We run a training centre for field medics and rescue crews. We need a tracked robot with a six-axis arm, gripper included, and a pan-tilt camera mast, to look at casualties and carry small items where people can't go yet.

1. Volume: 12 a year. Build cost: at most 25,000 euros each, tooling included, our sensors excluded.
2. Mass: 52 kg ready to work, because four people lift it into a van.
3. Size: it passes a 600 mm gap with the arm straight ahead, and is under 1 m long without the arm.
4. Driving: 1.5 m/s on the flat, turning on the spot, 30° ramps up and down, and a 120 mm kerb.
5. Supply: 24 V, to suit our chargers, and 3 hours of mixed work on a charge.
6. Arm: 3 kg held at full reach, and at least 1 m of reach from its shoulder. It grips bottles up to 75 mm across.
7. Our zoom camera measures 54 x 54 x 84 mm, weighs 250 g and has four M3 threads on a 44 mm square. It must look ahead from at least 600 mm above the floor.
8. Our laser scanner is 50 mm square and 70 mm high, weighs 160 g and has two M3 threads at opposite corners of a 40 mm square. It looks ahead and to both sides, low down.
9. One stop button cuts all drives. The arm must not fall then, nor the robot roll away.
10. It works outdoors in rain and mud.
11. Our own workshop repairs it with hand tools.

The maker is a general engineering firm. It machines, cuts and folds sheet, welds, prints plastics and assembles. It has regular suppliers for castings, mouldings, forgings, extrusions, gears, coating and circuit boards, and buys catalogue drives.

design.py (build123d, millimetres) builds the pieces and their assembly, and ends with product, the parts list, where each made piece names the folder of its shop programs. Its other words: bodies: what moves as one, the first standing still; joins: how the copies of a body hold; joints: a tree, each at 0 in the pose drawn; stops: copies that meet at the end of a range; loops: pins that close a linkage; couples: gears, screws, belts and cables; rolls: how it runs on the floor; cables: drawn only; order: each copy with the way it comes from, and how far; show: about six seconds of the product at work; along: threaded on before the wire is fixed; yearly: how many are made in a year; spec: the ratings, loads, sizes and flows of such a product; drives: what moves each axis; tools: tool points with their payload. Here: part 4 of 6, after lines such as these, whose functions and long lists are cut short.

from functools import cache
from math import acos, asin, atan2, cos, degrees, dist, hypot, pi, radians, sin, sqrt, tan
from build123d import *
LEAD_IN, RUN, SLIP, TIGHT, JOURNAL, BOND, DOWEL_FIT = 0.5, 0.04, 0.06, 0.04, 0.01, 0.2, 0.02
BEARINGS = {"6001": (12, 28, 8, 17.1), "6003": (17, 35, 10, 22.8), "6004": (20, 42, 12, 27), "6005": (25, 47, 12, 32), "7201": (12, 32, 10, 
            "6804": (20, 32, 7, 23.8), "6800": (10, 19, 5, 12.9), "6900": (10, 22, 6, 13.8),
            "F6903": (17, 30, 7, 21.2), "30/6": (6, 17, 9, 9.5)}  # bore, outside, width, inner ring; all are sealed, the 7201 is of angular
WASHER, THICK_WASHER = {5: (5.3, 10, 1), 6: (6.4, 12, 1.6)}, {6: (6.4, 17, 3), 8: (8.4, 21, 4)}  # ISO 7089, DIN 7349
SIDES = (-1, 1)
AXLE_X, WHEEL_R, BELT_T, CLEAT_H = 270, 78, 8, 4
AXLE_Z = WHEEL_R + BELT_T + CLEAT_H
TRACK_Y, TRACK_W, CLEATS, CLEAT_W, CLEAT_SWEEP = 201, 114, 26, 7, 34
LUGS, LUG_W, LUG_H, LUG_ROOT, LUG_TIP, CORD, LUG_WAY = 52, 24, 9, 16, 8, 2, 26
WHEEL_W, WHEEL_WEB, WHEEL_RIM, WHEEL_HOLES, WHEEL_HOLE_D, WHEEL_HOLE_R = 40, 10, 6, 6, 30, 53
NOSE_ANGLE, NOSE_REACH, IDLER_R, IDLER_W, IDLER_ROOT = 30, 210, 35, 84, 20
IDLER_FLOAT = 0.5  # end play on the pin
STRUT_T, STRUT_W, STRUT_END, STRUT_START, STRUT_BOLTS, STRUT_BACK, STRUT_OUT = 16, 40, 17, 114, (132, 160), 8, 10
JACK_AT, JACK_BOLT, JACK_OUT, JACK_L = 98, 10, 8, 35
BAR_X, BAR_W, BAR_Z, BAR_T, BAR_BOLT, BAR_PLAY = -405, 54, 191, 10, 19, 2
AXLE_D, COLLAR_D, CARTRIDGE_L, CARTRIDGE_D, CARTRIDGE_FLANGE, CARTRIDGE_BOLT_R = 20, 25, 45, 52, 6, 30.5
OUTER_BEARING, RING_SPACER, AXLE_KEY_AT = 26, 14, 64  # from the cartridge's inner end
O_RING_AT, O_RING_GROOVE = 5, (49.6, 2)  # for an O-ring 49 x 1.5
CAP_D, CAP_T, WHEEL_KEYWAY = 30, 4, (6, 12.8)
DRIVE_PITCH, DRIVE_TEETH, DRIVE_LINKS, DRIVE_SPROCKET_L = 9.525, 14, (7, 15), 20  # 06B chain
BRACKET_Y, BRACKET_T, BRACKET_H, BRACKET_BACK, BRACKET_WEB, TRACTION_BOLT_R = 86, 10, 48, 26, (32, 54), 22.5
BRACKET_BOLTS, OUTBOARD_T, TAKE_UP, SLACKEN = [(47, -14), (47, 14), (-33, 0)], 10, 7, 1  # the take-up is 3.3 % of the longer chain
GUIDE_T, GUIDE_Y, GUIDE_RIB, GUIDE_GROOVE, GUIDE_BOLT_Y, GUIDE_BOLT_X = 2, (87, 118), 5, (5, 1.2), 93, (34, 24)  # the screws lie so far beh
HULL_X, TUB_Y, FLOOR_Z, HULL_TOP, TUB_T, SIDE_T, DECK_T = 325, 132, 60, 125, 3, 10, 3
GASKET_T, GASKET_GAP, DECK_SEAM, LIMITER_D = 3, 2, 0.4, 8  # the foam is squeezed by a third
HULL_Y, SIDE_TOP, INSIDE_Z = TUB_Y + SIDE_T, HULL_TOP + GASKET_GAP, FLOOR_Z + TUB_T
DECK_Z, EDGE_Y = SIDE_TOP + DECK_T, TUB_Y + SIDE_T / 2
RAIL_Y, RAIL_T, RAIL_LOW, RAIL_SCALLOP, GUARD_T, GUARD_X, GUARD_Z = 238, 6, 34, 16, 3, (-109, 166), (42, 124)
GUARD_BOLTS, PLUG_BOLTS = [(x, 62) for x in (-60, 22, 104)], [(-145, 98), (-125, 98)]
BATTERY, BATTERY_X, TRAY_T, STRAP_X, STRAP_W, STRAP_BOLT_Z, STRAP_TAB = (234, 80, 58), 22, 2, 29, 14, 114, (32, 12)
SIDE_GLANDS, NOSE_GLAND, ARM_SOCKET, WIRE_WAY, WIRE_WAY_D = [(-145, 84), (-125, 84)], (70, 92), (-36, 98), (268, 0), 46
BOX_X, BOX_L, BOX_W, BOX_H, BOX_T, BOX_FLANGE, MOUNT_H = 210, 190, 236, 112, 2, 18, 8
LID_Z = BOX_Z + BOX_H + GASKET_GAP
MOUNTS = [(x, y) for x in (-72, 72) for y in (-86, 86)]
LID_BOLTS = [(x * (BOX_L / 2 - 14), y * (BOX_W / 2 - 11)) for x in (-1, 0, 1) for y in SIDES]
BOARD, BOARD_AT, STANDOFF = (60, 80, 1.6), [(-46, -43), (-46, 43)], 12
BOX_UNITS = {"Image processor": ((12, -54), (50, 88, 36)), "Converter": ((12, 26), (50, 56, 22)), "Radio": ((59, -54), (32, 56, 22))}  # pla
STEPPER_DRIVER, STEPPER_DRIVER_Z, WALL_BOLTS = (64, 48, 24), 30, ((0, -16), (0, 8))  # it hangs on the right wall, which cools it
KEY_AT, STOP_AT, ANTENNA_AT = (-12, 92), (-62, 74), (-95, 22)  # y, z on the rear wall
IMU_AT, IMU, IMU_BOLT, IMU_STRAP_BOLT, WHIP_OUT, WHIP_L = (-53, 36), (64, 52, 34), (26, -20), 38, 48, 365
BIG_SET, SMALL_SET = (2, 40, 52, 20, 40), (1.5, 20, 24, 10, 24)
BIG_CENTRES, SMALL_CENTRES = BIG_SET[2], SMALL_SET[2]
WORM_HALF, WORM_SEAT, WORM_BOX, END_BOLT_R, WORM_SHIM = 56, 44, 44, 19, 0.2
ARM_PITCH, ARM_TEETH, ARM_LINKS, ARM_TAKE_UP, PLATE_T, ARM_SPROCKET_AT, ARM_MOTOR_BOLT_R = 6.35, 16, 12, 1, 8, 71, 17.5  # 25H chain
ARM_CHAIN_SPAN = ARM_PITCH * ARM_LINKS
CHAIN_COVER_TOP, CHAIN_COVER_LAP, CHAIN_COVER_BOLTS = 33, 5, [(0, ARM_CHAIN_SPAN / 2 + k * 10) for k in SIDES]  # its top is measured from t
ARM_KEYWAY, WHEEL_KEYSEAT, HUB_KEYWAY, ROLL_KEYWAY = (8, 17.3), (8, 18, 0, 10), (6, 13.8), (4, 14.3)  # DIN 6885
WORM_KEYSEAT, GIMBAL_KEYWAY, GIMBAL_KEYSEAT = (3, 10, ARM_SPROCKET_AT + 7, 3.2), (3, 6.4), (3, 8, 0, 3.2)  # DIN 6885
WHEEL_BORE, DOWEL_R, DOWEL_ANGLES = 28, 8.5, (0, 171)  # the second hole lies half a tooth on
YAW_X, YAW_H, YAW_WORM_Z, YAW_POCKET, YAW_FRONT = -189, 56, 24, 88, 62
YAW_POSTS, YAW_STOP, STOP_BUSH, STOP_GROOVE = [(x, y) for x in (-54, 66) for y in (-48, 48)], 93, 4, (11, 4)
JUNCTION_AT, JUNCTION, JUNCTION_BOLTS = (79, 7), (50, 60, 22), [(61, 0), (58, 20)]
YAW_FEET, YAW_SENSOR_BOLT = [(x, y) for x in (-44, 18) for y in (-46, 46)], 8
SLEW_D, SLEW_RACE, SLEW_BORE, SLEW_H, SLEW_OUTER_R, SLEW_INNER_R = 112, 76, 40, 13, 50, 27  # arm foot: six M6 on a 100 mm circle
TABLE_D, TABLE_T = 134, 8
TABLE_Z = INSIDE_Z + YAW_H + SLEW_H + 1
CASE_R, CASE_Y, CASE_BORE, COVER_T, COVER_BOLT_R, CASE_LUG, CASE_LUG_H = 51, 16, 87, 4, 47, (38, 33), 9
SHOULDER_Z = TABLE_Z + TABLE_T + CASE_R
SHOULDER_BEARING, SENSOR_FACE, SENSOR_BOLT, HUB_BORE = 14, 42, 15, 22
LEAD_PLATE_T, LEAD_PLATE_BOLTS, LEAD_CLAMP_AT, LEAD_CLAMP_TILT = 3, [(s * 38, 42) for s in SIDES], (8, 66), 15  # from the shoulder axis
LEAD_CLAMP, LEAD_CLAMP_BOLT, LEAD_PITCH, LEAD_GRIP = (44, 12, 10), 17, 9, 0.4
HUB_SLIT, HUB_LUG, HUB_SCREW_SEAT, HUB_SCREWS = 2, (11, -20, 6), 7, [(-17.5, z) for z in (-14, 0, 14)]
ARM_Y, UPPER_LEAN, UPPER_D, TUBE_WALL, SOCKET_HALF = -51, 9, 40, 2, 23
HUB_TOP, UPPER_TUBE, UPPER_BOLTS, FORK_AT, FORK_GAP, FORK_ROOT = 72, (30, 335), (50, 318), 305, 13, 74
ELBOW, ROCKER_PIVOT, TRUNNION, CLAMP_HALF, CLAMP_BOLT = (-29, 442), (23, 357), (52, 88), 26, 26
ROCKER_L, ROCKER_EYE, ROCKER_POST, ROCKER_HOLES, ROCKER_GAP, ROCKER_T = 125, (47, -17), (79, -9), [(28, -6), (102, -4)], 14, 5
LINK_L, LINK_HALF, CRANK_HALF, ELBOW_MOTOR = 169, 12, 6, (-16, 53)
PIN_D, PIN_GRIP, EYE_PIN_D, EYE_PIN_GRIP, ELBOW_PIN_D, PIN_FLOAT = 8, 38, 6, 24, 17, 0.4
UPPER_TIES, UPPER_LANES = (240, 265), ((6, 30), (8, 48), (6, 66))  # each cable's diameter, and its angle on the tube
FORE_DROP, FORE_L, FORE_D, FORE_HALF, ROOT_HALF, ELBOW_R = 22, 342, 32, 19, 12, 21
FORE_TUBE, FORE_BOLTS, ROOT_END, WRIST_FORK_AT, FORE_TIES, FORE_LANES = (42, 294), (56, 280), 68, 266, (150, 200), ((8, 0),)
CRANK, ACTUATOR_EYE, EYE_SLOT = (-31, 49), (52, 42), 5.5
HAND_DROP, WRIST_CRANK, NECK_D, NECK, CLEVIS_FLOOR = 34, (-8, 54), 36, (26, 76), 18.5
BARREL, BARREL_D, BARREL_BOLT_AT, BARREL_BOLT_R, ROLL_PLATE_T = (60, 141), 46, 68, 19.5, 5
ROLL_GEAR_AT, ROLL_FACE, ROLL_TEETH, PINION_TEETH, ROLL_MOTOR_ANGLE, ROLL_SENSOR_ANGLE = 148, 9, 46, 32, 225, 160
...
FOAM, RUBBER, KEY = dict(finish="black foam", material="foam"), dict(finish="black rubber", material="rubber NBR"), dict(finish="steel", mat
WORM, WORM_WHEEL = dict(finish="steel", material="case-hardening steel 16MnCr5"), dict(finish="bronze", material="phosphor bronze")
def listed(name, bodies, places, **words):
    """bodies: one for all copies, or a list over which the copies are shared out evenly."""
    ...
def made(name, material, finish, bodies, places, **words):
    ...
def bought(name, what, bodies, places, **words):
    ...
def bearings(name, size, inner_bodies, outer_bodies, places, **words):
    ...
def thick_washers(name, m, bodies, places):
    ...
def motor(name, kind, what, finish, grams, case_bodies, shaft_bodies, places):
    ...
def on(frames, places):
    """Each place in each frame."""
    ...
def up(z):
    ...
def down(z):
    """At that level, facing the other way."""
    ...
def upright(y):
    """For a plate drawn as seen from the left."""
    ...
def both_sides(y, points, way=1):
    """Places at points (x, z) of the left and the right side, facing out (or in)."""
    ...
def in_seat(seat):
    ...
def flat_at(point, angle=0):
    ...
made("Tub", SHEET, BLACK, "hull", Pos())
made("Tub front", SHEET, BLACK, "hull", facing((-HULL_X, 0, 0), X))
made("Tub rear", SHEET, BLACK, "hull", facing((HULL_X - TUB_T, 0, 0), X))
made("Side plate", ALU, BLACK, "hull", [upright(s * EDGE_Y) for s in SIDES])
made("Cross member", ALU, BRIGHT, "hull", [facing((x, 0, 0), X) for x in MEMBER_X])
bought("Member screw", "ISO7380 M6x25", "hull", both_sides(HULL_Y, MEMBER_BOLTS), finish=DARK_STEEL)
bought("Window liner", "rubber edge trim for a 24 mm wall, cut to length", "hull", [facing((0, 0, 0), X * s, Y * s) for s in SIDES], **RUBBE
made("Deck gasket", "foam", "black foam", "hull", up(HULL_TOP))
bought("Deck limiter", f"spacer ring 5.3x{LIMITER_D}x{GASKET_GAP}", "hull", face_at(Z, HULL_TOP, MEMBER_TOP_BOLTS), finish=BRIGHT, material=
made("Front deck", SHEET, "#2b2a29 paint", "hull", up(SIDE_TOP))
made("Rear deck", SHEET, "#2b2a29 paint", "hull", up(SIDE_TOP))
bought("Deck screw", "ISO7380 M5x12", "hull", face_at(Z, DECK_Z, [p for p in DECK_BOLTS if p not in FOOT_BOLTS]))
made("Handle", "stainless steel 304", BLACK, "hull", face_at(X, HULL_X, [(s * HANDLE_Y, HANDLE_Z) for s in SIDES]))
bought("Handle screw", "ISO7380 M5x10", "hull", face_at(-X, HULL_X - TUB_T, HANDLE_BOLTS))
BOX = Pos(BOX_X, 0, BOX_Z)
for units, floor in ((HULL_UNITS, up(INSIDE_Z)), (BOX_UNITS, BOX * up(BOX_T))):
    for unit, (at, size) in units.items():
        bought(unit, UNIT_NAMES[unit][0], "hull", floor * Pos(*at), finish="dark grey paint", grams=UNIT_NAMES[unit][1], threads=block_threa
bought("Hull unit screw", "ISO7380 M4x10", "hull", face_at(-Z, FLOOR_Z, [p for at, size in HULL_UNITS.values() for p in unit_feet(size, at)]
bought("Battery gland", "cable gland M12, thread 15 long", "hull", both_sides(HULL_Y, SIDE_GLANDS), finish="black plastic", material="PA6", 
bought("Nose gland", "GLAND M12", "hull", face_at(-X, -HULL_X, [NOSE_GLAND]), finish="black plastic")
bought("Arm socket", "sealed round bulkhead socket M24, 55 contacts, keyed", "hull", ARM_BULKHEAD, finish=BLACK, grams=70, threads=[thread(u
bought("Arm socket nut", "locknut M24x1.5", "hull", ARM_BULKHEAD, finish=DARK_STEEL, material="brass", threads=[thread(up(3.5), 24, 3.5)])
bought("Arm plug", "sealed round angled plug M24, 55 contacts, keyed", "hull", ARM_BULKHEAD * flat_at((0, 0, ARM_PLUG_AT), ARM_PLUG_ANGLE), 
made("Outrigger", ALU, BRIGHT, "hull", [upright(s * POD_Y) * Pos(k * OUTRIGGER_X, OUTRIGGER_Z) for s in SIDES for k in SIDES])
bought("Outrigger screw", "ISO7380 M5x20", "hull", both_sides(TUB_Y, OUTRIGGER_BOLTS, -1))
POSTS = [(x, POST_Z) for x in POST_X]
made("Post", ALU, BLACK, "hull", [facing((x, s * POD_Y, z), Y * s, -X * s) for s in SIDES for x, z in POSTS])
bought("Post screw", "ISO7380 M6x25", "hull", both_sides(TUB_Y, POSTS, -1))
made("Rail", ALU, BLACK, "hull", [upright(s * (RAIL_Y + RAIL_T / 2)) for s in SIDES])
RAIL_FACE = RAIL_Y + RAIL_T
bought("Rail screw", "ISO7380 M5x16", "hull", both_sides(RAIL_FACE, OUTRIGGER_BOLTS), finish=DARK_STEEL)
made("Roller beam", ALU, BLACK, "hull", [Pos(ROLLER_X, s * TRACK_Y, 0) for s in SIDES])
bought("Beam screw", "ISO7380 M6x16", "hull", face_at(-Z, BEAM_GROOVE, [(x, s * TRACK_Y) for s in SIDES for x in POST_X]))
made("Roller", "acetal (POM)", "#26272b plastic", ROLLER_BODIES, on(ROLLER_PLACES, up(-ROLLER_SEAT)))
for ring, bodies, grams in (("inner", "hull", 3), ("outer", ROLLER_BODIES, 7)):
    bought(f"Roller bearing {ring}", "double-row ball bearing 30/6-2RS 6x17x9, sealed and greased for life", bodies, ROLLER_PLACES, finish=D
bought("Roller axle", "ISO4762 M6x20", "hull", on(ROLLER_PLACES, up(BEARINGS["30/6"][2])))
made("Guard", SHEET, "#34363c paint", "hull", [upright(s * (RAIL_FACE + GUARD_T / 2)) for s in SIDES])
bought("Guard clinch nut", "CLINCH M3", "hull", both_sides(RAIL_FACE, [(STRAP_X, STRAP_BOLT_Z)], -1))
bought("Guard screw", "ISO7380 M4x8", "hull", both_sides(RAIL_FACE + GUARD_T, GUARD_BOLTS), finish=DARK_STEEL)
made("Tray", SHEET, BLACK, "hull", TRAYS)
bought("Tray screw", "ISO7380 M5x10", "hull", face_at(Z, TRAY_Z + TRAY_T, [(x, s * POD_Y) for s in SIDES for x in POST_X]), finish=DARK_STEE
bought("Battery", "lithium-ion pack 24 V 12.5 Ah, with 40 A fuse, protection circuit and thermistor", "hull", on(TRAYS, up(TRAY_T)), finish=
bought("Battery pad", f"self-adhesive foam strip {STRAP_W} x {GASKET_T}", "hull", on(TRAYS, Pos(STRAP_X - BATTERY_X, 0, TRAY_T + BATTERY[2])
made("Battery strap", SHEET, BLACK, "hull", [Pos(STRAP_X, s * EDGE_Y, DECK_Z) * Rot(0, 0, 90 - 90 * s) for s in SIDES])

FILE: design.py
bought("Strap screw", "ISO7380 M5x16", "hull", face_at(Z, DECK_Z + TRAY_T, STRAP_BOLTS), finish=DARK_STEEL)
bought("Strap side screw", "ISO7380 M3x8", "hull", both_sides(RAIL_FACE + GUARD_T + TRAY_T, [(STRAP_X, STRAP_BOLT_Z)]), finish=DARK_STEEL)
bought("Battery plug", "sealed two-pole battery connector 50 A, keyed", "hull", both_sides(RAIL_Y, [(PLUG_BOLTS[0][0] - PLUG_FEET[0][0], PLUG_BOLTS[0][1])], -1),
       finish="grey plastic", grams=45, threads=block_threads(PLUG_FEET, 3))
bought("Plug screw", "ISO7380 M3x12", "hull", both_sides(RAIL_FACE, PLUG_BOLTS), finish=DARK_STEEL)

# Axles and wheels: left front, left rear, right front, right rear
WHEELS = [f"{side} {end} wheel" for side in ("left", "right") for end in ("front", "rear")]
AXLES = both_sides(TUB_Y, (FRONT_AXLE, REAR_AXLE))
FRONT_AXLES, REAR_AXLES, FRONT_WHEELS, REAR_WHEELS = AXLES[::2], AXLES[1::2], WHEELS[::2], WHEELS[1::2]
made("Cartridge", ALU, BLACK, "hull", AXLES)
bought("Cartridge O-ring", "ORING 49x1.5", "hull", on(AXLES, up(O_RING_AT)))
bought("Cartridge screw", "ISO4762 M5x14", "hull", on(AXLES, face_at(Z, SIDE_T + CARTRIDGE_FLANGE, CARTRIDGE_BOLTS)))
bearings("Axle bearing", "6004", WHEELS, "hull", on(AXLES, [up(0), up(OUTER_BEARING)]))
bought("Axle seal", "NBR lip seal 25x42x6", "hull", on(AXLES, up(CARTRIDGE_L - 6)), **RUBBER)
made("Front axle", STEEL, DARK_STEEL, FRONT_WHEELS, FRONT_AXLES)
made("Rear axle", STEEL, DARK_STEEL, REAR_WHEELS, REAR_AXLES)
made("Ring spacer", ALU, BRIGHT, WHEELS, on(AXLES, [up(OUTER_BEARING - RING_SPACER), up(-RING_SPACER)]))
made("Wheel half", "acetal (POM)", "#26272b plastic", WHEELS, on(AXLES, [up(WHEEL_AT + WHEEL_WEB - WHEEL_W), up(AXLE_END - WHEEL_W)]))
made("Front spacer", ALU, BLACK, FRONT_WHEELS, on(FRONT_AXLES, up(WHEEL_AT + WHEEL_WEB)))
made("Track sprocket", ALU, "#26272b paint", REAR_WHEELS, on(REAR_AXLES, up(WHEEL_AT + WHEEL_WEB)))
made("Rear spacer", ALU, BLACK, REAR_WHEELS, on(REAR_AXLES, up(WHEEL_AT + WHEEL_WEB + LUG_WAY)))
bought("Wheel key", "DIN6885 key 6x6x32", REAR_WHEELS, on(REAR_AXLES, in_seat(AXLE_KEYS[0])), **KEY)
bought("Sprocket key", "DIN6885 key 6x6x16", REAR_WHEELS, on(REAR_AXLES, in_seat(AXLE_KEYS[1])), **KEY)
INNER_ENDS = [axle_place * down(-RING_SPACER - DRIVE_SPROCKET_L * (k % 2)) for k, axle_place in enumerate(AXLES)]
bought("Belt", f"endless rubber track {TRACK_W} wide on wound aramid cords, {LUGS} centre lugs, chevron cleats", "hull", [upright(s * TRACK_Y) for s in SIDES],
       finish="#45423d rubber", material="rubber NR")

# Traction drives
TRACTION = [facing((x, s * BRACKET_Y, AXLE_Z), Y * s) for x, s in zip(MOTOR_X, SIDES)]
MOTOR_SHAFTS = ["left motor", "right motor"]
BRACKETS = [facing((x, s * BRACKET_Y, AXLE_Z), Y * s, -X) for x, s in zip(MOTOR_X, SIDES)]
OUTBOARD, MOTOR_SPROCKETS = on(BRACKETS, up(OUTBOARD_AT)), on(BRACKETS, up(TUB_Y - RING_SPACER - DRIVE_SPROCKET_L - BRACKET_Y))
made("Motor bracket", ALU, BRIGHT, "hull", BRACKETS)
made("Bearing plate", ALU, BRIGHT, "hull", OUTBOARD)
bearings("Outboard bearing", "6001", MOTOR_SHAFTS, "hull", OUTBOARD)
bought("Web screw", "ISO10642 M5x20", "hull", on(OUTBOARD, face_at(Z, OUTBOARD_T, [WEB_SCREW])))
WEB_SEATS, TAIL_SEATS = on(BRACKETS, face_at(-Z, 0, BRACKET_BOLTS[:2])), on(OUTBOARD, face_at(-Z, 0, BRACKET_BOLTS[2:]))
thick_washers("Bracket washer", 6, "hull", WEB_SEATS + TAIL_SEATS)
bought("Bracket screw", "ISO4762 M6x60", "hull", on(WEB_SEATS, up(THICK_WASHER[6][2])))
bought("Bearing plate screw", "ISO7380 M6x25", "hull", on(TAIL_SEATS, up(THICK_WASHER[6][2])))
motor("Traction motor", "traction", "brushless motor 52 mm 24 V 450 W 5400 rpm, geared 25:1, with encoder and spring brake", GREY, 1900, "hull", MOTOR_SHAFTS, TRACTION)
AT["Traction motor shaft"] = BRACKETS
bought("Traction motor screw", "ISO10642 M5x16", "hull", on(TRACTION, face_at(Z, BRACKET_T, MOTORS["traction"][4])))
SPROCKET = dict(finish=DARK_STEEL, material="steel C45")
bought("Motor sprocket", "chain sprocket 06B 14 teeth, hub on both sides, bore 12 keyed", MOTOR_SHAFTS, MOTOR_SPROCKETS, threads=[thread(sprocket_screw(DRIVE_CHAIN), 5, 10)], **SPROCKET)
bought("Motor sprocket screw", "ISO4026 M5x10", MOTOR_SHAFTS, on(MOTOR_SPROCKETS, sprocket_screw(DRIVE_CHAIN) * up(-RUN / 2)))
bought("Axle sprocket", "chain sprocket 06B 14 teeth, hub on both sides, bore 20 keyed", REAR_WHEELS, on(REAR_AXLES, up(-RING_SPACER - DRIVE_SPROCKET_L)), **SPROCKET)
for side, place, links in zip(("Left", "Right"), MOTOR_SPROCKETS, DRIVE_LINKS):
    bought(f"{side} chain", f"roller chain 06B, {2 * links + DRIVE_TEETH} links", "hull", place * Rot(0, 0, 180), **SPROCKET)
for side, s in zip(("Left", "Right"), SIDES):
    made(f"{side} chain guide", "acetal (POM)", "white plastic", "hull", Pos(AXLE_X, s * CHAIN_Y, INSIDE_Z))
bought("Chain guide screw", "ISO7380 M4x12", "hull", face_at(-Z, FLOOR_Z, GUIDE_BOLTS[0] + GUIDE_BOLTS[1]))
bought("Chain guide nut", "ISO10511 M4", "hull", face_at(Z, INSIDE_Z + GUIDE_T, GUIDE_BOLTS[0] + GUIDE_BOLTS[1]))

# Nose
IDLERS = ["left idler", "right idler"]
IDLER_PINS = both_sides(TUB_Y, [nose(NOSE_REACH)])
IDLER_HUBS = on(IDLER_PINS, up(IDLER_AT))
made("Strut", ALU, BLACK, "hull", [upright(s * (TUB_Y - STRUT_T / 2)) for s in SIDES])
STRUT_SEATS = both_sides(TUB_Y - STRUT_T, [nose(u) for u in STRUT_BOLTS], -1)
bought("Strut washer", "ISO7089 M6", "hull", STRUT_SEATS, finish=DARK_STEEL)
bought("Strut screw", "ISO7380 M6x25", "hull", on(STRUT_SEATS, up(WASHER[6][2])), finish=DARK_STEEL)
NOSE_WAY = Vector(-cos(radians(NOSE_ANGLE)), 0, sin(radians(NOSE_ANGLE)))
JACKS = [facing((nose(JACK_AT)[0], s * TUB_Y, nose(JACK_AT)[1]), -Y * s, -NOSE_WAY) for s in SIDES]
made("Jack block", ALU, BLACK, "hull", JACKS)
bought("Jack block screw", "ISO7380 M5x20", "hull", both_sides(HULL_Y, [nose(JACK_AT, k * JACK_BOLT) for k in SIDES]), finish=DARK_STEEL)
bought("Jack screw", f"ISO4017 M6x{JACK_L}", "hull", on(JACKS, facing((JACK_AT - STRUT_START + JACK_L, 0, JACK_OUT), X)))
bought("Jack nut", "ISO4035 M6", "hull", on(JACKS, facing((6, 0, JACK_OUT), X)))
BAR = Pos(BAR_X, 0, BAR_Z)
made("Nose bar", ALU, BLACK, "hull", BAR)
bought("Nose bar washer", "ISO7089 M5", "hull", on(BAR, face_at(Z, BAR_T, BAR_BOLTS)), finish=DARK_STEEL)
bought("Nose bar screw", "ISO7380 M5x20", "hull", on(AT["Nose bar washer"], up(WASHER[5][2])), finish=DARK_STEEL)
bought("Nose scanner", "laser scanner 240 degrees 5 V 2.5 W, USB", "hull", BAR * up(BAR_T), finish="#c3c6d2 plastic", grams=160, threads=block_threads(LIDAR_BOLTS, 3, 6))
bought("Nose scanner screw", "ISO4762 M3x14", "hull", on(BAR, face_at(-Z, 0, LIDAR_BOLTS)))
made("Idler pin", STEEL, DARK_STEEL, "hull", IDLER_PINS)
made("Idler", "acetal (POM)", "#26272b plastic", IDLERS, IDLER_HUBS)
bearings("Idler bearing", "6003", "hull", IDLERS, on(IDLER_HUBS, [up(0), up(IDLER_W - BEARINGS["6003"][2])]))
IDLER_CAPS = on(IDLER_PINS, down(-STRUT_T))
thick_washers("Idler washer", 8, "hull", on(IDLER_HUBS, up(IDLER_W + IDLER_FLOAT)))
bought("Idler screw", "ISO7380 M8x16", "hull", on(IDLER_CAPS, up(CAP_T)) + on(AT["Idler washer"], up(THICK_WASHER[8][2])))

# The arm's frames
YAW = Pos(YAW_X, 0, INSIDE_Z)
SLEW, TABLE, YAW_WHEEL = YAW * up(YAW_H), Pos(YAW_X, 0, TABLE_Z), YAW * up(YAW_WORM_Z)
CASE = facing((YAW_X, CASE_Y, SHOULDER_Z), -Y)
HUB_SHAFT = CASE * Rot(0, 0, 90 - UPPER_LEAN)  # its keys point along the arm, whose lean is one tooth of the wheel
UPPER = facing((YAW_X, ARM_Y, SHOULDER_Z), -Y) * Rot(0, 0, -UPPER_LEAN)
FORE = facing((UPPER * Pos(*ELBOW)).position, Y, -X) * Rot(0, 0, -FORE_DROP)
HAND = FORE * flat_at((FORE_L, 0), FORE_DROP - HAND_DROP)
AXIAL = HAND * Rot(0, 90, 0)
PALM = HAND * Pos(PALM_AT, 0) * Rot(-90, 0, 0)
CRANK_PIN = tuple((UPPER.inverse() * FORE * Pos(*CRANK)).position)[:2]
CRANK_SPAN = dist(ROCKER_PIVOT, CRANK_PIN)
ROCKER_ANGLE = bearing_of(ROCKER_PIVOT, CRANK_PIN) - degrees(acos((CRANK_SPAN ** 2 + ROCKER_L ** 2 - LINK_L ** 2) / (2 * CRANK_SPAN * ROCKER_L)))
ROCKER = UPPER * flat_at(ROCKER_PIVOT, ROCKER_ANGLE)
LINK = UPPER * flat_at(CRANK_PIN, bearing_of(CRANK_PIN, polar(ROCKER_L, ROCKER_ANGLE, ROCKER_PIVOT)))

def actuator_frames(frame, start, eye):
    """The places of an actuator that pivots at start, and of its rod, which ends at eye."""
    end = tuple((frame.inverse() * eye).position)[:2]
    return frame * flat_at(start, bearing_of(start, end)), frame * flat_at(end, bearing_of(start, end))


ELBOW_ACTUATOR, ELBOW_EYE = actuator_frames(UPPER, TRUNNION, ROCKER * Pos(*ROCKER_EYE))
WRIST_ACTUATOR, WRIST_EYE = actuator_frames(FORE, ACTUATOR_EYE, HAND * Pos(*WRIST_CRANK))

# Yaw and shoulder drives
WORMS, WORM_BODIES, WORM_HOLDERS, ARM_MOTORS = [YAW * YAW_WORM, CASE * SHOULDER_WORM], ["yaw worm", "shoulder worm"], ["hull", "turret"], ["yaw motor", "shoulder motor"]
PLATES = [WORMS[0] * up(WORM_HALF) * Rot(0, 0, 90), WORMS[1] * up(WORM_HALF)]
ARM_MOTOR_PLACES = on(PLATES, Pos(0, ARM_CHAIN_SPAN))
ARM_SPROCKETS = on(WORMS, up(ARM_SPROCKET_AT)) + on(ARM_MOTOR_PLACES, up(ARM_SPROCKET_AT - WORM_HALF))
# The worm sets come from a gear maker, with ends and bores finished to these sizes (the large wheels sit H7/s6), and are packed with synthetic grease
bought("Arm worm", "worm shaft, module 2, one start, case-hardened and ground", WORM_BODIES, WORMS, **WORM)
bought("Arm wheel", "throated worm wheel, module 2, 40 teeth, CuSn12Ni, 90 Nm", ["turret", "upper arm"], [YAW_WHEEL, HUB_SHAFT], **WORM_WHEEL)
bought("Arm wheel key", "DIN6885 key 8x7x18", ["turret", "upper arm"], on([YAW_WHEEL, HUB_SHAFT], in_seat(WHEEL_KEYSEAT)), **KEY)
bought("Worm key", "DIN6885 key 3x3x10", WORM_BODIES, on(WORMS, in_seat(WORM_KEYSEAT)), **KEY)
bearings("Worm bearing", "7201", WORM_BODIES, WORM_HOLDERS, on(WORMS, [down(-WORM_SEAT), up(WORM_SEAT)]), finish="steel", material="bearing steel 100Cr6")
bought("Worm shim", f"shim ring 22x32x{WORM_SHIM}", WORM_HOLDERS, on(WORMS, down(WORM_SPIGOT - WORM_HALF)), **KEY)
made("Worm cap", ALU, BRIGHT, WORM_HOLDERS, on(WORMS, down(-WORM_HALF)))
bought("Worm cap screw", "ISO7380 M3x12", WORM_HOLDERS, on(AT["Worm cap"], face_at(Z, 6, END_BOLTS)))
made("Motor plate", ALU, BRIGHT, WORM_HOLDERS, PLATES)
bought("Motor plate screw", "ISO7380 M3x14", WORM_HOLDERS, on(PLATES, face_at(Z, PLATE_T, END_BOLTS)))
motor("Arm motor", "arm", "brushless motor 42 mm 24 V 80 W, geared 25:1 with output bearings for 400 N, with encoder and spring brake, sealed to IP65", GREY, 900, WORM_HOLDERS, ARM_MOTORS, ARM_MOTOR_PLACES)
bought("Arm motor screw", "ISO4017 M4x16", WORM_HOLDERS, on(ARM_MOTOR_PLACES, face_at(Z, PLATE_T, ARM_MOTOR_BOLTS)))
bought("Arm sprocket", f"chain sprocket 25H {ARM_TEETH} teeth, bore 10 keyed", WORM_BODIES + ARM_MOTORS, ARM_SPROCKETS, threads=[thread(sprocket_screw(ARM_CHAIN), 4, 4)], **KEY)
bought("Arm sprocket screw", "ISO4026 M4x4", WORM_BODIES + ARM_MOTORS, on(ARM_SPROCKETS, sprocket_screw(ARM_CHAIN) * up(-RUN / 2)))
bought("Arm chain", f"roller chain 25H, {2 * ARM_LINKS + ARM_TEETH} links", WORM_HOLDERS, on(PLATES, up(ARM_SPROCKET_AT - WORM_HALF) * Rot(0, 0, 90)), finish="#7d6a58 steel", material="steel C45")
made("Chain cover", "PA6", "black plastic", "turret", PLATES[1])
bought("Chain cover screw", "ISO7380 M3x30", "turret", on(PLATES[1], face_at(Z, CHAIN_COVER_TOP, CHAIN_COVER_BOLTS)))
made("Yaw housing", ALU, BRIGHT, "hull", YAW)
bought("Yaw housing screw", "ISO7380 M6x16", "hull", face_at(-Z, FLOOR_Z, [(YAW_X + x, y) for x, y in YAW_FEET]))
bought("Yaw sensor", "magnetic absolute angle sensor 12 bit 3.3 V", "hull", YAW * up(YAW_FLOOR), finish="#2a6fc0 plastic", grams=8, threads=block_threads(YAW_SENSOR_FEET, 2.5, 4))
bought("Yaw sensor screw", "ISO10642 M2.5x6", "hull", on(YAW, face_at(-Z, 0, YAW_SENSOR_FEET)))
made("Yaw spindle", STEEL, DARK_STEEL, "turret", YAW_WHEEL)
bought("Sensor magnet", "diametric encoder magnet in a brass carrier 10 x 4", ["turret", "upper arm"], [YAW_WHEEL * up(SPINDLE_END), CASE * up(1 - SENSOR_FACE)], finish="brass", material="brass")
SLEW_RING = "four-point slewing ring bearing 40x112x14, sealed"
bought("Slewing ring outer", SLEW_RING, "hull", SLEW, finish=DARK_STEEL, material="bearing steel 100Cr6")
bought("Slewing ring inner", SLEW_RING, "turret", SLEW, finish=DARK_STEEL, material="bearing steel 100Cr6")
bought("Slewing ring screw", "ISO4762 M6x16", "hull", on(SLEW, face_at(Z, SLEW_H - 6, [p for p in SLEW_OUTER_BOLTS if p != YAW_STOP_AT])))
bought("Yaw stop bush", f"spacer ring 6.4x10x{STOP_BUSH}", "hull", SLEW * Pos(*YAW_STOP_AT, SLEW_H - 6), **KEY)
bought("Yaw stop screw", "ISO4762 M6x20", "hull", on(AT["Yaw stop bush"], up(STOP_BUSH)))
bought("Slewing ring collar", f"foam ring {SLEW_D - 2}x{SLEW_D + 12}x5", "hull", Pos(YAW_X, 0, SIDE_TOP - 5), **FOAM)
made("Turntable", ALU, "#3a3a40 paint", "turret", TABLE)
bought("Turntable screw", "ISO10642 M5x30", "turret", on(TABLE, face_at(Z, TABLE_T, SLEW_INNER_BOLTS)))
bought("Turret junction", "sealed distribution box with a moulded-in trunk and five sockets", "turret", TABLE * Pos(*JUNCTION_AT, TABLE_T), finish="black plastic", grams=80)
bought("Junction screw", "ISO7380 M4x30", "turret", on(TABLE, face_at(Z, TABLE_T + JUNCTION[2], JUNCTION_BOLTS)), finish=DARK_STEEL)
made("Shoulder case", ALU, BRIGHT, "turret", CASE)
bought("Case screw", "ISO4762 M5x16", "turret", on(CASE, face_at(Y, CASE_LUG_H - CASE_R, CASE_LUGS)))
COVERS = [CASE, CASE * FLIP]
made("Seal cover", ALU, BRIGHT, "turret", COVERS[0])
made("Sensor cover", ALU, BRIGHT, "turret", COVERS[1])
bought("Cover screw", "ISO7380 M3x10", "turret", on(COVERS, face_at(Z, WORM_BOX / 2 + COVER_T, COVER_BOLTS)))
bearings("Shoulder bearing", "6005", "upper arm", "turret", on(COVERS, up(SHOULDER_BEARING)))
bought("Shoulder seal", "NBR lip seal 25x35x6", "turret", CASE * up(SEAL_AT + 1), **RUBBER)
bought("Shoulder sensor", "magnetic absolute angle sensor 12 bit 5 V, flanged, sealed to IP65", "turret", COVERS[1] * up(SENSOR_FACE), finish="#2a6fc0 plastic", grams=25)
bought("Shoulder sensor screw", "ISO4762 M3x10", "turret", on(COVERS[1], face_at(Z, SENSOR_FACE + 4, [(k * SENSOR_BOLT, 0) for k in SIDES])))
made("Lead guide", SHEET, BRIGHT, "turret", CASE * up(WORM_BOX / 2))
bought("Lead guide screw", "ISO7380 M3x8", "turret", on(AT["Lead guide"], face_at(Z, LEAD_PLATE_T, LEAD_PLATE_BOLTS)))
LEADS = CASE * flat_at(LEAD_CLAMP_AT, LEAD_CLAMP_TILT) * up(WORM_BOX / 2 + LEAD_PLATE_T)
made("Lead clamp", "acetal (POM)", "black plastic", "turret", LEADS)
bought("Lead clamp screw", "ISO10642 M3x14", "turret", on(LEADS, face_at(Z, LEAD_CLAMP[2], [(s * LEAD_CLAMP_BOLT, 0) for s in SIDES])))
made("Shoulder shaft", STEEL, "steel", "upper arm", HUB_SHAFT)

# Upper arm and elbow
ALONG_UPPER, ALONG_FORE = UPPER * facing((0, 0, 0), Y, Z), FORE * facing((0, 0, 0), X, Z)
made("Shoulder hub", ALU, BRIGHT, "upper arm", UPPER)
bought("Hub key", "DIN6885 key 6x6x40", "upper arm", HUB_SHAFT * in_seat(HUB_KEYSEAT), **KEY)
CAPS = both_sides(RAIL_FACE, POSTS) + on(AXLES, up(AXLE_END)) + INNER_ENDS
made("Cap", ALU, BLACK, 4 * ["hull"] + 2 * WHEELS + 2 * ["hull"], CAPS + IDLER_CAPS)
bought("Post cap screw", "ISO7380 M8x25", "hull", on(CAPS[:4], up(CAP_T)), finish=DARK_STEEL)
bought("Axle screw", "ISO7380 M8x16", 2 * WHEELS, on(CAPS[4:], up(CAP_T)))
listed("Hub cap", "upper arm", UPPER * up(HUB_CAP_AT), **{**PIECES["Cap"], "finish": "#c9ccd1 paint"})
bought("Hub screw", "ISO7380 M8x16", "upper arm", UPPER * up(HUB_CAP_AT + CAP_T))
bought("Hub clamp screw", "ISO4762 M6x20", "upper arm", on(UPPER, face_at(-X, -HUB_SCREW_SEAT, HUB_SCREWS)))
made("Upper tube", ALU, BLACK, "upper arm", ALONG_UPPER * up(UPPER_TUBE[0]))
bought("Upper tube bolt", "ISO7380 M5x55", "upper arm", on(UPPER, [Pos(0, UPPER_BOLTS[0]) * down(-SOCKET_HALF), Pos(0, UPPER_BOLTS[1], SOCKET_HALF)]))  # the leads pass a round head
bought("Upper tube nut", "ISO10511 M5", "upper arm", on(AT["Upper tube bolt"], down(-2 * SOCKET_HALF)))
CLAMP = UPPER * Pos(0, TRUNNION[1])
made("Trunnion clamp", ALU, BRIGHT, "upper arm", CLAMP * FLIP)
made("Trunnion cap", ALU, BRIGHT, "upper arm", CLAMP)
bought("Clamp screw", "ISO4762 M5x40", "upper arm", on(CLAMP, face_at(Z, CLAMP_HALF, CLAMP_BOLTS)))
bought("Clamp bolt", "ISO7380 M5x60", "upper arm", CLAMP * down(-CLAMP_HALF))
bought("Clamp nut", "ISO10511 M5", "upper arm", CLAMP * up(CLAMP_HALF))
TIE = dict(finish="black plastic", material="PA6", flexible=True)
bought("Upper tube tie", "cable tie 3.6 x 200", "upper arm", [UPPER * facing((0, y, 0), -Y, -Z) for y in UPPER_TIES], **TIE)
made("Elbow fork", ALU, BRIGHT, "upper arm", UPPER * Pos(0, FORK_AT))
ELBOW_AXIS = UPPER * Pos(*ELBOW)
made("Elbow pin", STEEL, DARK_STEEL, "forearm", ELBOW_AXIS * up(ELBOW_FACE))
thick_washers("Elbow washer", 8, "forearm", ELBOW_AXIS * down(-ELBOW_FACE))
bought("Elbow screw", "ISO7380 M8x16", "forearm", on(AT["Elbow washer"], up(THICK_WASHER[8][2])))
for ring, body in (("inner", "forearm"), ("outer", "upper arm")):
    bought(f"Elbow bearing {ring}", "flanged ball bearing F6903, sealed", body, on(ELBOW_AXIS, [up(ELBOW_BEARING), down(-ELBOW_BEARING)]), finish="steel", material="bearing steel 100Cr6")
bought("Elbow shim", f"spacer ring 17.1x21x{ELBOW_BEARING - ROOT_HALF}", "forearm", on(ELBOW_AXIS, [up(ROOT_HALF), down(-ROOT_HALF)]), **KEY)
ELBOW_STROKE, WRIST_STROKE = [-59.6, 9.2], [-46, 44]  # the limit switches open here, before any link meets another
ELBOW_DRIVE = "linear actuator 24 V 100 W 2500 N 80 mm 14 mm/s, self-locking, sealed to IP65, with potentiometer, and limit switches set to 69 mm"
bought("Elbow actuator", ELBOW_DRIVE, "elbow actuator", ELBOW_ACTUATOR, finish=BLACK, grams=1250)
bought("Elbow rod", ELBOW_DRIVE, "elbow rod", ELBOW_EYE, finish="chrome", grams=130)
made("Rocker plate", "aluminium 7075-T6", BRIGHT, "rocker", [ROCKER * up(s * (ROCKER_GAP + ROCKER_T / 2)) for s in SIDES])
made("Rocker post", ALU, BRIGHT, "rocker", ROCKER * Pos(*ROCKER_POST))
bought("Rocker screw", "ISO7380 M5x12", "rocker", on(ROCKER * Pos(*ROCKER_POST), [up(ROCKER_GAP + ROCKER_T), down(-ROCKER_GAP - ROCKER_T)]))
made("Eye spacer", "acetal (POM)", "white plastic", "rocker", on(ELBOW_EYE, [up(8.1), down(-8.1)]))
made("Link", ALU, BRIGHT, "link", LINK)
bought("Crank pin", "ISO2338 8x24", "link", LINK * up(-LINK_HALF))
FINGERS = [PALM * Pos(*FINGER_PIVOTS[0]), PALM * Pos(*FINGER_PIVOTS[1]) * FLIP]
LINK_PINS = on(ROCKER, [Pos(), Pos(*ROCKER_EYE), Pos(ROCKER_L, 0)]) + [HAND * FLIP] + [PALM * Pos(*p) for p in FINGER_PIVOTS]
PIN_BODIES = 3 * ["rocker"] + ["forearm", "hand", "hand"]
made("Link pin", STEEL, "zinc steel", PIN_BODIES, on(LINK_PINS, up(PIN_GRIP / 2)))
bought("Link pin clip", "DIN6799 6", PIN_BODIES, on(LINK_PINS, up(-PIN_GRIP / 2 - PIN_FLOAT - 0.72)), flexible=True)
BUSH = dict(finish="bronze", material="sintered bronze")
bought("Long bush", "bronze bush 8x10x25", ["upper arm", "link", "wrist"], on([ROCKER, ROCKER * Pos(ROCKER_L, 0), HAND], up(-12.5)), **BUSH)
bought("Crank bush", "bronze bush 8.04x10x12", "forearm", LINK * up(-CRANK_HALF), **BUSH)

# Forearm and wrist
made("Elbow crank", ALU, BRIGHT, "forearm", FORE)
made("Fore tube", ALU, BLACK, "forearm", ALONG_FORE * up(FORE_TUBE[0]))
bought("Fore tube bolt", "ISO7380 M5x45", "forearm", on(FORE, face_at(-Z, -FORE_HALF, [(x, 0) for x in FORE_BOLTS])))
bought("Fore tube nut", "ISO10511 M5", "forearm", on(FORE, face_at(Z, FORE_HALF, [(x, 0) for x in FORE_BOLTS])))
bought("Fore tube tie", "cable tie 3.6 x 200", "forearm", [ALONG_FORE * up(x) * Rot(0, 0, 180) for x in FORE_TIES], **TIE)
made("Wrist fork", ALU, BRIGHT, "forearm", FORE * Pos(FORE_L, 0))
WRIST_DRIVE = "linear actuator 24 V 60 W 660 N 100 mm 30 mm/s, self-locking, sealed to IP65, with potentiometer, and limit switches set to 90 mm"
bought("Wrist actuator", WRIST_DRIVE, "wrist actuator", WRIST_ACTUATOR, finish="#b9bcc2 paint", grams=800)
bought("Wrist rod", WRIST_DRIVE, "wrist rod", WRIST_EYE, finish="chrome", grams=70)
EYE_PINS = on([WRIST_ACTUATOR, WRIST_EYE], FLIP)
made("Eye pin", STEEL, "zinc steel", ["forearm", "wrist"], on(EYE_PINS, up(EYE_PIN_GRIP / 2)))
bought("Eye pin clip", "DIN6799 4", ["forearm", "wrist"], on(EYE_PINS, up(-EYE_PIN_GRIP / 2 - PIN_FLOAT - 0.72)), flexible=True)
made("Knuckle", ALU, BRIGHT, "wrist", HAND)
SLIP_RING = "capsule slip ring 12.5 mm, 6 x 2 A, with rubber drive sleeve"
bought("Slip ring", SLIP_RING, "wrist", AXIAL * up(SLIP_RING_AT), finish="black plastic", grams=8)
bought("Slip ring rotor", SLIP_RING, "hand", AXIAL * up(SLIP_RING_AT), finish="black rubber", material="rubber", grams=2)
made("Barrel", ALU, BRIGHT, "wrist", AXIAL)
bought("Barrel screw", "ISO7380 M3x10", "wrist", [AXIAL * facing(Z * BARREL_BOLT_AT + way * BARREL_D / 2, way) for way in (X, -X, Y, -Y)])
bearings("Roll bearing", "6804", "hand", "wrist", on(AXIAL, [down(NECK[1] + BEARINGS["6804"][2]), up(FRONT_ROLL_BEARING)]))
ROLL_PLATE = AXIAL * up(BARREL[1])
made("Roll plate", ALU, BRIGHT, "wrist", ROLL_PLATE)
bought("Roll plate screw", "ISO10642 M3x12", "wrist", on(ROLL_PLATE, face_at(Z, ROLL_PLATE_T, BARREL_BOLTS)))
ROLL_ANGLES, PINIONS = (ROLL_MOTOR_ANGLE, ROLL_SENSOR_ANGLE), ["roll motor", "roll sensor"]
ROLL_SHAFTS = [ROLL_PLATE * flat_at(at, a + 180 - (0.5 - a * ROLL_TEETH / 360) % 1 * 360 / PINION_TEETH + 180) for at, a in zip(ROLL_UNITS, ROLL_ANGLES)]
motor("Roll motor", "roll", "DC motor 28 mm 24 V 20 W, geared 300:1, with encoder, sealed to IP65", BLACK, 260, "wrist", PINIONS[0], ROLL_PLATE * flat_at(ROLL_UNITS[0], ROLL_ANGLES[0]))
motor("Roll sensor", "roll sensor", "multi-turn absolute angle sensor 5 V, sealed to IP65", "#2a6fc0 plastic", 35, "wrist", PINIONS[1], ROLL_PLATE * flat_at(ROLL_UNITS[1], ROLL_ANGLES[1]))
AT["Roll motor shaft"], AT["Roll sensor shaft"] = ROLL_SHAFTS[:1], ROLL_SHAFTS[1:]
bought("Roll unit screw", "ISO10642 M3x10", "wrist", on(ROLL_PLATE, face_at(Z, ROLL_PLATE_T, ROLL_UNIT_BOLTS)))
made("Roll pinion", "brass C360", "brass", PINIONS, on(ROLL_SHAFTS, up(ROLL_GEAR_AT - BARREL[1])))
bought("Pinion screw", "ISO4026 M3x4", PINIONS, on(AT["Roll pinion"], facing((6.5, 0, ROLL_FACE + 3.5), X)))
made("Scanner shelf", SHEET, BLACK, "wrist", AXIAL)
bought("Shelf screw", "ISO7380 M3x6", "wrist", on(AXIAL, face_at(Z, SHELF_AT + SHELF_T, SHELF_BOLTS)))
bought("Wrist scanner", "laser scanner with camera 12 V 4 W, Ethernet", "wrist", AXIAL * facing((0, SHELF_H + SHELF_T, SCANNER_AT), Y, Z), finish="black plastic", grams=190,
       threads=block_threads(WRIST_SCANNER_FEET, 3, 6))
bought("Wrist scanner screw", "ISO7380 M3x6", "wrist", on(AXIAL, face_at(-Y, SHELF_H, SCANNER_BOLTS)))
bought("Wrist junction", "sealed distribution box with a moulded-in lead and four sockets", "wrist", AXIAL * facing((0, WRIST_BOX_Y, WRIST_BOX_AT), Y, Z), finish="black plastic", grams=20)
bought("Wrist junction screw", "ISO7380 M3x16", "wrist", on(AXIAL, face_at(Y, WRIST_BOX_Y + WRIST_BOX[2], WRIST_BOX_BOLTS)))

# Gripper
made("Roll spindle", "aluminium 7075-T6", BRIGHT, "hand", AXIAL)
bought("Spindle circlip", "DIN471 circlip 20", "hand", AXIAL * up(CIRCLIP_AT), finish=DARK_STEEL, material="spring steel")
made("Roll spacer", ALU, BRIGHT, "hand", ROLL_PLATE)
made("Roll gear", STAINLESS, "stainless steel", "hand", AXIAL * up(ROLL_GEAR_AT))
bought("Roll gear key", "DIN6885 key 4x4x8", "hand", AXIAL * in_seat(ROLL_KEYSEAT), **KEY)
DISC = AXIAL * up(DISC_AT)
made("Motor disc", ALU, BRIGHT, "hand", DISC)
motor("Grip motor", "grip", "DC motor 16 mm 24 V 10 W with encoder, on a 22 mm gearhead 330:1, sealed to IP65", BLACK, 130, "hand", "grip worm", DISC)
bought("Grip motor screw", "ISO10642 M2.5x8", "hand", on(AXIAL, face_at(Z, PALM_AT, GRIP_MOTOR_BOLTS)))
bought("Grip coupler", "six-pole plug and coupler 2 A, keyed", "hand", AXIAL * up(GRIP_COUPLER_AT), finish="black plastic", grams=3)
made("Palm", ALU, BRIGHT, "hand", PALM)
bought("Palm screw", "ISO4762 M3x16", "hand", on(AXIAL, face_at(-Z, DISC_AT - 5, PALM_BOLTS)))
GRIP_WORM = AXIAL * up(PALM_AT + FINGER_PIVOT)
bought("Small worm", "worm, module 1.5, one start, case-hardened and ground, with D-hole", "grip worm", GRIP_WORM, **WORM)
bought("Thrust washer", "bronze washer 5.1x10x1", "grip worm", on(GRIP_WORM, [down(-SMALL_HUB), up(SMALL_SET[4] / 2 + 2)]), **BUSH)
FINGER_BODIES = ["left finger", "right finger"]
made("Finger", ALU, BRIGHT, FINGER_BODIES, FINGERS)
SMALL_WHEEL = "throated worm wheel, module 1.5, 20 teeth, CuSn12Ni, 10 Nm"
bought("Finger wheel", f"{SMALL_WHEEL}, bore 8", FINGER_BODIES, [FINGERS[0], PALM * flat_at(FINGER_PIVOTS[1], -DOWEL_ANGLES[1])], **WORM_WHEEL)
bought("Finger dowel", "ISO2338 4x20", FINGER_BODIES, on(FINGERS, Pos(DOWEL_R, 0, -10)))
made("Finger pad", "rubber", "black rubber", FINGER_BODIES, on(FINGERS, PAD_PLACE))

# Mast
MAST = Pos(*MAST_AT, 0)
made("Mast foot", ALU, BLACK, "hull", MAST * up(DECK_Z))
bought("Foot screw", "ISO4762 M5x25", "hull", face_at(Z, DECK_Z + FOOT_T, FOOT_BOLTS), finish=DARK_STEEL)
made("Mast clamp", ALU, BLACK, "hull", MAST * up(MAST_Z[0]))
bought("Mast clamp screw", "ISO4762 M5x20", "hull", on(MAST, face_at(Y, 10, MAST_CLAMP_BOLTS)), finish=DARK_STEEL)
made("Mast tube", ALU, BLACK, "hull", MAST * up(MAST_Z[0]) * Rot(0, 0, 90))
bought("Mast tie", "cable tie 3.6 x 200", "hull", MAST * up(MAST_TIES[0]), **TIE)
bought("Mast top tie", "cable tie 3.6 x 150", "hull", MAST * up(MAST_TIES[1]), **TIE)
bought("Pan coupler", "sealed twelve-pole plug and coupler, keyed", "hull", MAST * facing((PAN_COUPLER[0], 0, PAN_COUPLER[1]), X), finish="grey plastic", grams=15)
MAST_TOP = MAST * Pos(-PAN_AHEAD, 0, MAST_Z[1] + MAST_CAP_T)
made("Mast cap", ALU, BLACK, "hull", MAST_TOP)
bought("Mast bolt", "ISO7380 M5x40", "hull", on(MAST, face_at(-Y, -MAST_D / 2, [(0, MAST_Z[1] - MAST_PIN)])), finish=DARK_STEEL)
bought("Mast nut", "ISO10511 M5", "hull", on(MAST, face_at(Y, MAST_D / 2, [(0, MAST_Z[1] - MAST_PIN)])), finish=DARK_STEEL)

GIMBAL_FACE = GIMBAL_DEPTH + GIMBAL_COVER_T
PAN_HUB = MAST_TOP * up(2 * GIMBAL_FACE + 0.5)
TILT_AXIS = PAN_HUB * up(PAN_HUB_T + GIMBAL_FAR)
HEAD = TILT_AXIS * Rot(0, -HEAD_DROP, 0)
GIMBALS, GIMBAL_HOLDERS, GIMBAL_BODIES, GIMBAL_WORMS = [MAST_TOP * down(GIMBAL_FACE), TILT_AXIS * facing((0, 0, 0), Y)], ["hull", "pan"], ["pan", "head"], ["pan worm", "tilt worm"]
GIMBAL_SHAFTS = [GIMBALS[0], HEAD * facing((0, 0, 0), Y, -Z)]
made("Gimbal housing", ALU, BLACK, "hull", GIMBALS[0])
made("Tilt housing", ALU, BLACK, "pan", GIMBALS[1])
made("Gimbal cover", ALU, BLACK, GIMBAL_HOLDERS, on(GIMBALS, [up(GIMBAL_DEPTH), Rot(0, 180, 0) * up(GIMBAL_DEPTH)]))
bought("Mast cap screw", "ISO10642 M3x16", "hull", on(AT["Gimbal cover"][0], face_at(Z, GIMBAL_COVER_T + MAST_CAP_T, GIMBAL_BOLTS)), finish=DARK_STEEL)
PAN_COVER_SEATS = on(AT["Gimbal cover"][1], face_at(Z, GIMBAL_COVER_T, GIMBAL_BOLTS))
bought("Pan stop", f"spacer ring 3.2x{PAN_STOP_D}x{PAN_STOP_H}", "hull", PAN_COVER_SEATS.pop(1), finish=DARK_STEEL, material="steel")
bought("Pan stop screw", "ISO7380 M3x14", "hull", on(AT["Pan stop"], up(PAN_STOP_H)), finish=DARK_STEEL)
bought("Gimbal cover screw", "ISO10642 M3x10", 3 * ["hull"] + 8 * ["pan"], PAN_COVER_SEATS + on(AT["Gimbal cover"][2:], face_at(Z, GIMBAL_COVER_T, GIMBAL_BOLTS)), finish=DARK_STEEL)
bearings("Gimbal bearing", "6800", GIMBAL_BODIES, GIMBAL_HOLDERS, on(AT["Gimbal cover"], up(GIMBAL_BEARING - GIMBAL_DEPTH)))
made("Pan shaft", STEEL, DARK_STEEL, "pan", GIMBAL_SHAFTS[0])
made("Gimbal shaft", STEEL, DARK_STEEL, "head", GIMBAL_SHAFTS[1])
made("Gimbal spacer", ALU, BRIGHT, GIMBAL_BODIES, on(GIMBAL_SHAFTS, up(-GIMBAL_BEARING)))
bought("Gimbal key", "DIN6885 key 3x3x8", GIMBAL_BODIES, on(GIMBAL_SHAFTS, in_seat(GIMBAL_KEYSEAT)), **KEY)
bought("Gimbal wheel", f"{SMALL_WHEEL}, bore 10 keyed", GIMBAL_BODIES, GIMBAL_SHAFTS, **WORM_WHEEL)
STEPPERS = on(GIMBALS, facing((GIMBAL_HALF, SMALL_CENTRES, 0), -X, -Y))
STEPPER_SHAFTS = [STEPPERS[0], STEPPERS[1] * Rot(0, 0, HEAD_DROP * SMALL_SET[1])]
motor("Stepper", "stepper", "stepper motor NEMA 17 24 V 1.5 A 0.4 Nm, with multi-turn absolute encoder, sealed to IP65", "#3b3d42 paint", 330, GIMBAL_HOLDERS, GIMBAL_WORMS, STEPPERS)
AT["Stepper shaft"] = STEPPER_SHAFTS
bought("Stepper screw", "ISO4762 M3x50", GIMBAL_HOLDERS, on(STEPPERS, face_at(Z, 2 * GIMBAL_HALF - 2, STEPPER_BOLTS)), finish=DARK_STEEL)
bought("Gimbal worm", "worm shaft, module 1.5, one start, case-hardened and ground, with D-hole", GIMBAL_WORMS, on(STEPPER_SHAFTS, up(GIMBAL_HALF)), **WORM)
bearings("Gimbal worm bearing", "6900", GIMBAL_WORMS, GIMBAL_HOLDERS, on(AT["Gimbal worm"], [down(-GIMBAL_WORM_SEAT), up(GIMBAL_WORM_SEAT)]))
bought("Gimbal shim", "shim ring 17x22x1", GIMBAL_HOLDERS, on(STEPPERS, down(GIMBAL_HALF - GIMBAL_WORM_END)), **KEY)
made("Pan hub", "aluminium 7075-T6", BLACK, "pan", PAN_HUB)
bought("Pan hub screw", "ISO10642 M3x14", "pan", on(PAN_HUB, face_at(-Z, 0, PAN_HUB_BOLTS)), finish=DARK_STEEL)
made("Cheek", "aluminium 7075-T6", BLACK, "head", [HEAD * upright(s * CHEEK_Y) for s in SIDES])
bought("Pan cross screw", "ISO7380 M4x30", "pan", PAN_HUB * facing((GIMBAL_HALF - 1, 0, PAN_HUB_T / 2), X), finish=DARK_STEEL)
bought("Shaft set screw", "ISO4026 M4x8", "head", on(AT["Cheek"], facing((0, -GIMBAL_D[1] - 8, 0), -Y)))
HEAD_FLOOR = HEAD * up(HEAD_UP)
HEAD_FRONT, HEAD_REAR = (HEAD_FLOOR * facing((s * HEAD_L / 2, 0, 0), X * s, Y * s) for s in SIDES)
made("Head lower", "aluminium 6063-T6", "#2c2e36 paint", "head", HEAD_FLOOR * up(HEAD_TUBE_Z[0]))
made("Head upper", "aluminium 6063-T6", "#2c2e36 paint", "head", HEAD_FLOOR * up(HEAD_TUBE_Z[1]))
bought("Cheek screw", "ISO4762 M3x10", "head", on(HEAD_FLOOR, face_at(Z, HEAD_WALL, CHEEK_BOLTS)))
made("Head front", ALU, BLACK, "head", HEAD_FRONT)
made("Head rear", ALU, BLACK, "head", HEAD_REAR)
made("Head gasket", "rubber EPDM", "black rubber", "head", [HEAD_FRONT, HEAD_REAR])
bought("Head limiter", f"spacer ring 3.2x{HEAD_LIMITER}x{HEAD_GAP}", "head", on([HEAD_FRONT, HEAD_REAR], face_at(Z, -HEAD_GAP, HEAD_BOLTS)), finish="stainless steel", material=STAINLESS)
bought("Head screw", "ISO7380 M3x14", "head", on([HEAD_FRONT, HEAD_REAR], face_at(Z, HEAD_END_T, HEAD_BOLTS)), finish=DARK_STEEL)
bought("Window", "glass window 48 x 2", "head", HEAD_FRONT * Pos(0, HEAD_TUBE_Z[1], HEAD_END_T - 2), finish="clear", material="glass")
bought("Eye window", f"glass window {EYE_WINDOW_D} x 2", "head", on(HEAD_FRONT, face_at(Z, HEAD_END_T - 2, [(k * RANGER_EYE, RANGER_Z) for k in SIDES])), finish="clear", material="glass")
bought("Camera", "zoom camera 12 V 4 W, Ethernet, with a serial port", "head", HEAD_FRONT * Pos(0, HEAD_TUBE_Z[1]) * down(-HEAD_PLUG), finish="dark grey paint", grams=250, threads=block_threads(CAMERA_BOLTS, 3, 6))
bought("Rangefinder", "laser rangefinder 12 V 2 W", "head", HEAD_FRONT * Pos(0, RANGER_Z) * down(-HEAD_PLUG), finish="dark grey paint", grams=80, threads=block_threads(RANGER_BOLTS, 3, 6))
bought("Instrument screw", "ISO10642 M3x16", "head", on(HEAD_FRONT, face_at(Z, HEAD_END_T, [(x, z + y) for bolts, z in ((RANGER_BOLTS, RANGER_Z), (CAMERA_BOLTS, HEAD_TUBE_Z[1])) for x, y in bolts])), finish=DARK_STEEL)
bought("Grommet", "rubber grommet 6 x 9 x 3", "head", HEAD_FLOOR * Pos(*HEAD_GROMMET), finish="black rubber", material="rubber")

# Electronics box
LID = Pos(BOX_X, 0, LID_Z)
LID_TOP, REAR_WALL = LID * up(BOX_T), BOX * facing((BOX_L / 2, 0, 0), X)
bought("Rubber mount", "rubber bobbin mount 16 x 8, M4", "hull", face_at(Z, DECK_Z, [(BOX_X + x, y) for x, y in MOUNTS]), finish="black rubber", grams=6,
       threads=[thread(Pos(), 4, 10, True), thread(up(MOUNT_H), 4, 5)])
bought("Mount nut", "ISO10511 M4", "hull", on(AT["Rubber mount"], down(-DECK_T)))
bought("Wire way collar", f"foam ring {WIRE_WAY_D - 4}x{WIRE_WAY_D + 10}x{MOUNT_H + 3}", "hull", Pos(*WIRE_WAY, DECK_Z - 1.5), **FOAM)
made("Box", SHEET, BLACK, "hull", BOX)
made("Box front", SHEET, BLACK, "hull", BOX * facing((-BOX_L / 2, 0, 0), X))
made("Box rear", SHEET, BLACK, "hull", REAR_WALL * up(-BOX_T))
bought("Stepper driver", "two-channel stepper driver 24 V 2 x 1.5 A, with encoder inputs", "hull", BOX * facing((0, BOX_W / 2 - BOX_T, STEPPER_DRIVER_Z), -Y), finish="dark grey paint", grams=90,
       threads=block_threads(WALL_BOLTS))
bought("Mount screw", "ISO7380 M4x6", "hull", on(BOX, face_at(Z, BOX_T, MOUNTS)))
bought("Box unit screw", "ISO7380 M4x8", "hull", on(BOX, face_at(-Z, 0, [p for at, size in BOX_UNITS.values() for p in unit_feet(size, at)]) + face_at(Y, BOX_W / 2, BOX_WALL_BOLTS)))
bought("Standoff", f"STANDOFF M3x{STANDOFF}", "hull", on(BOX, face_at(Z, 0, STANDOFFS)))
made("Processor board", "FR4", "green", "hull", on(BOX, face_at(Z, STANDOFF, BOARD_AT)))
bought("Board screw", "ISO7380 M3x6", "hull", on(BOX, face_at(Z, STANDOFF + BOARD[2], STANDOFFS)))
bought("Box clinch nut", "CLINCH M3", "hull", on(BOX, face_at(-Z, BOX_H - BOX_T, LID_BOLTS)))
made("Lid gasket", "foam", "black foam", "hull", BOX * up(BOX_H))
bought("Lid limiter", f"spacer ring 3.2x{LIMITER_D}x{GASKET_GAP}", "hull", on(BOX, face_at(Z, BOX_H, LID_BOLTS)), finish=BRIGHT, material=ALU)
made("Lid", SHEET, "#2b2825 paint", "hull", LID)
bought("Lid screw", "ISO7380 M3x8", "hull", on(LID, face_at(Z, BOX_T, LID_BOLTS)))
bought("IMU", "sealed inertial measurement unit 5 V 1.5 W", "hull", LID_TOP * Pos(*IMU_AT), finish=BLACK, grams=150, threads=[thread(IMU_SOCKET * place, 3, 5) for place in JACK_SCREWS])
bought("IMU screw", "ISO4762 M3x40", "hull", on(LID_TOP, face_at(Z, IMU[2], IMU_BOLTS)))
made("IMU strap", SHEET, "white paint", "hull", LID_TOP * Pos(*IMU_AT))
bought("Lid clinch nut", "CLINCH M3", "hull", on(LID, face_at(-Z, 0, IMU_BOLTS + IMU_STRAP_BOLTS)))
bought("IMU strap screw", "ISO7380 M3x6", "hull", on(LID_TOP, face_at(Z, 1, IMU_STRAP_BOLTS)))
IMU_PLUG = LID_TOP * Pos(*IMU_AT) * IMU_SOCKET
bought("IMU plug", "sealed DE-9 plug with hood and jack screws", "hull", IMU_PLUG, finish="#e8d9c4 plastic", grams=20, threads=[thread(place, 3, 4, True) for place in JACK_SCREWS])
bought("Stop button", "emergency stop button 16 mm, latching, 2 NC 24 V 3 A", "hull", REAR_WALL * Pos(*STOP_AT), finish="red plastic", grams=25, threads=[thread(Pos(), 16, 10, True)])
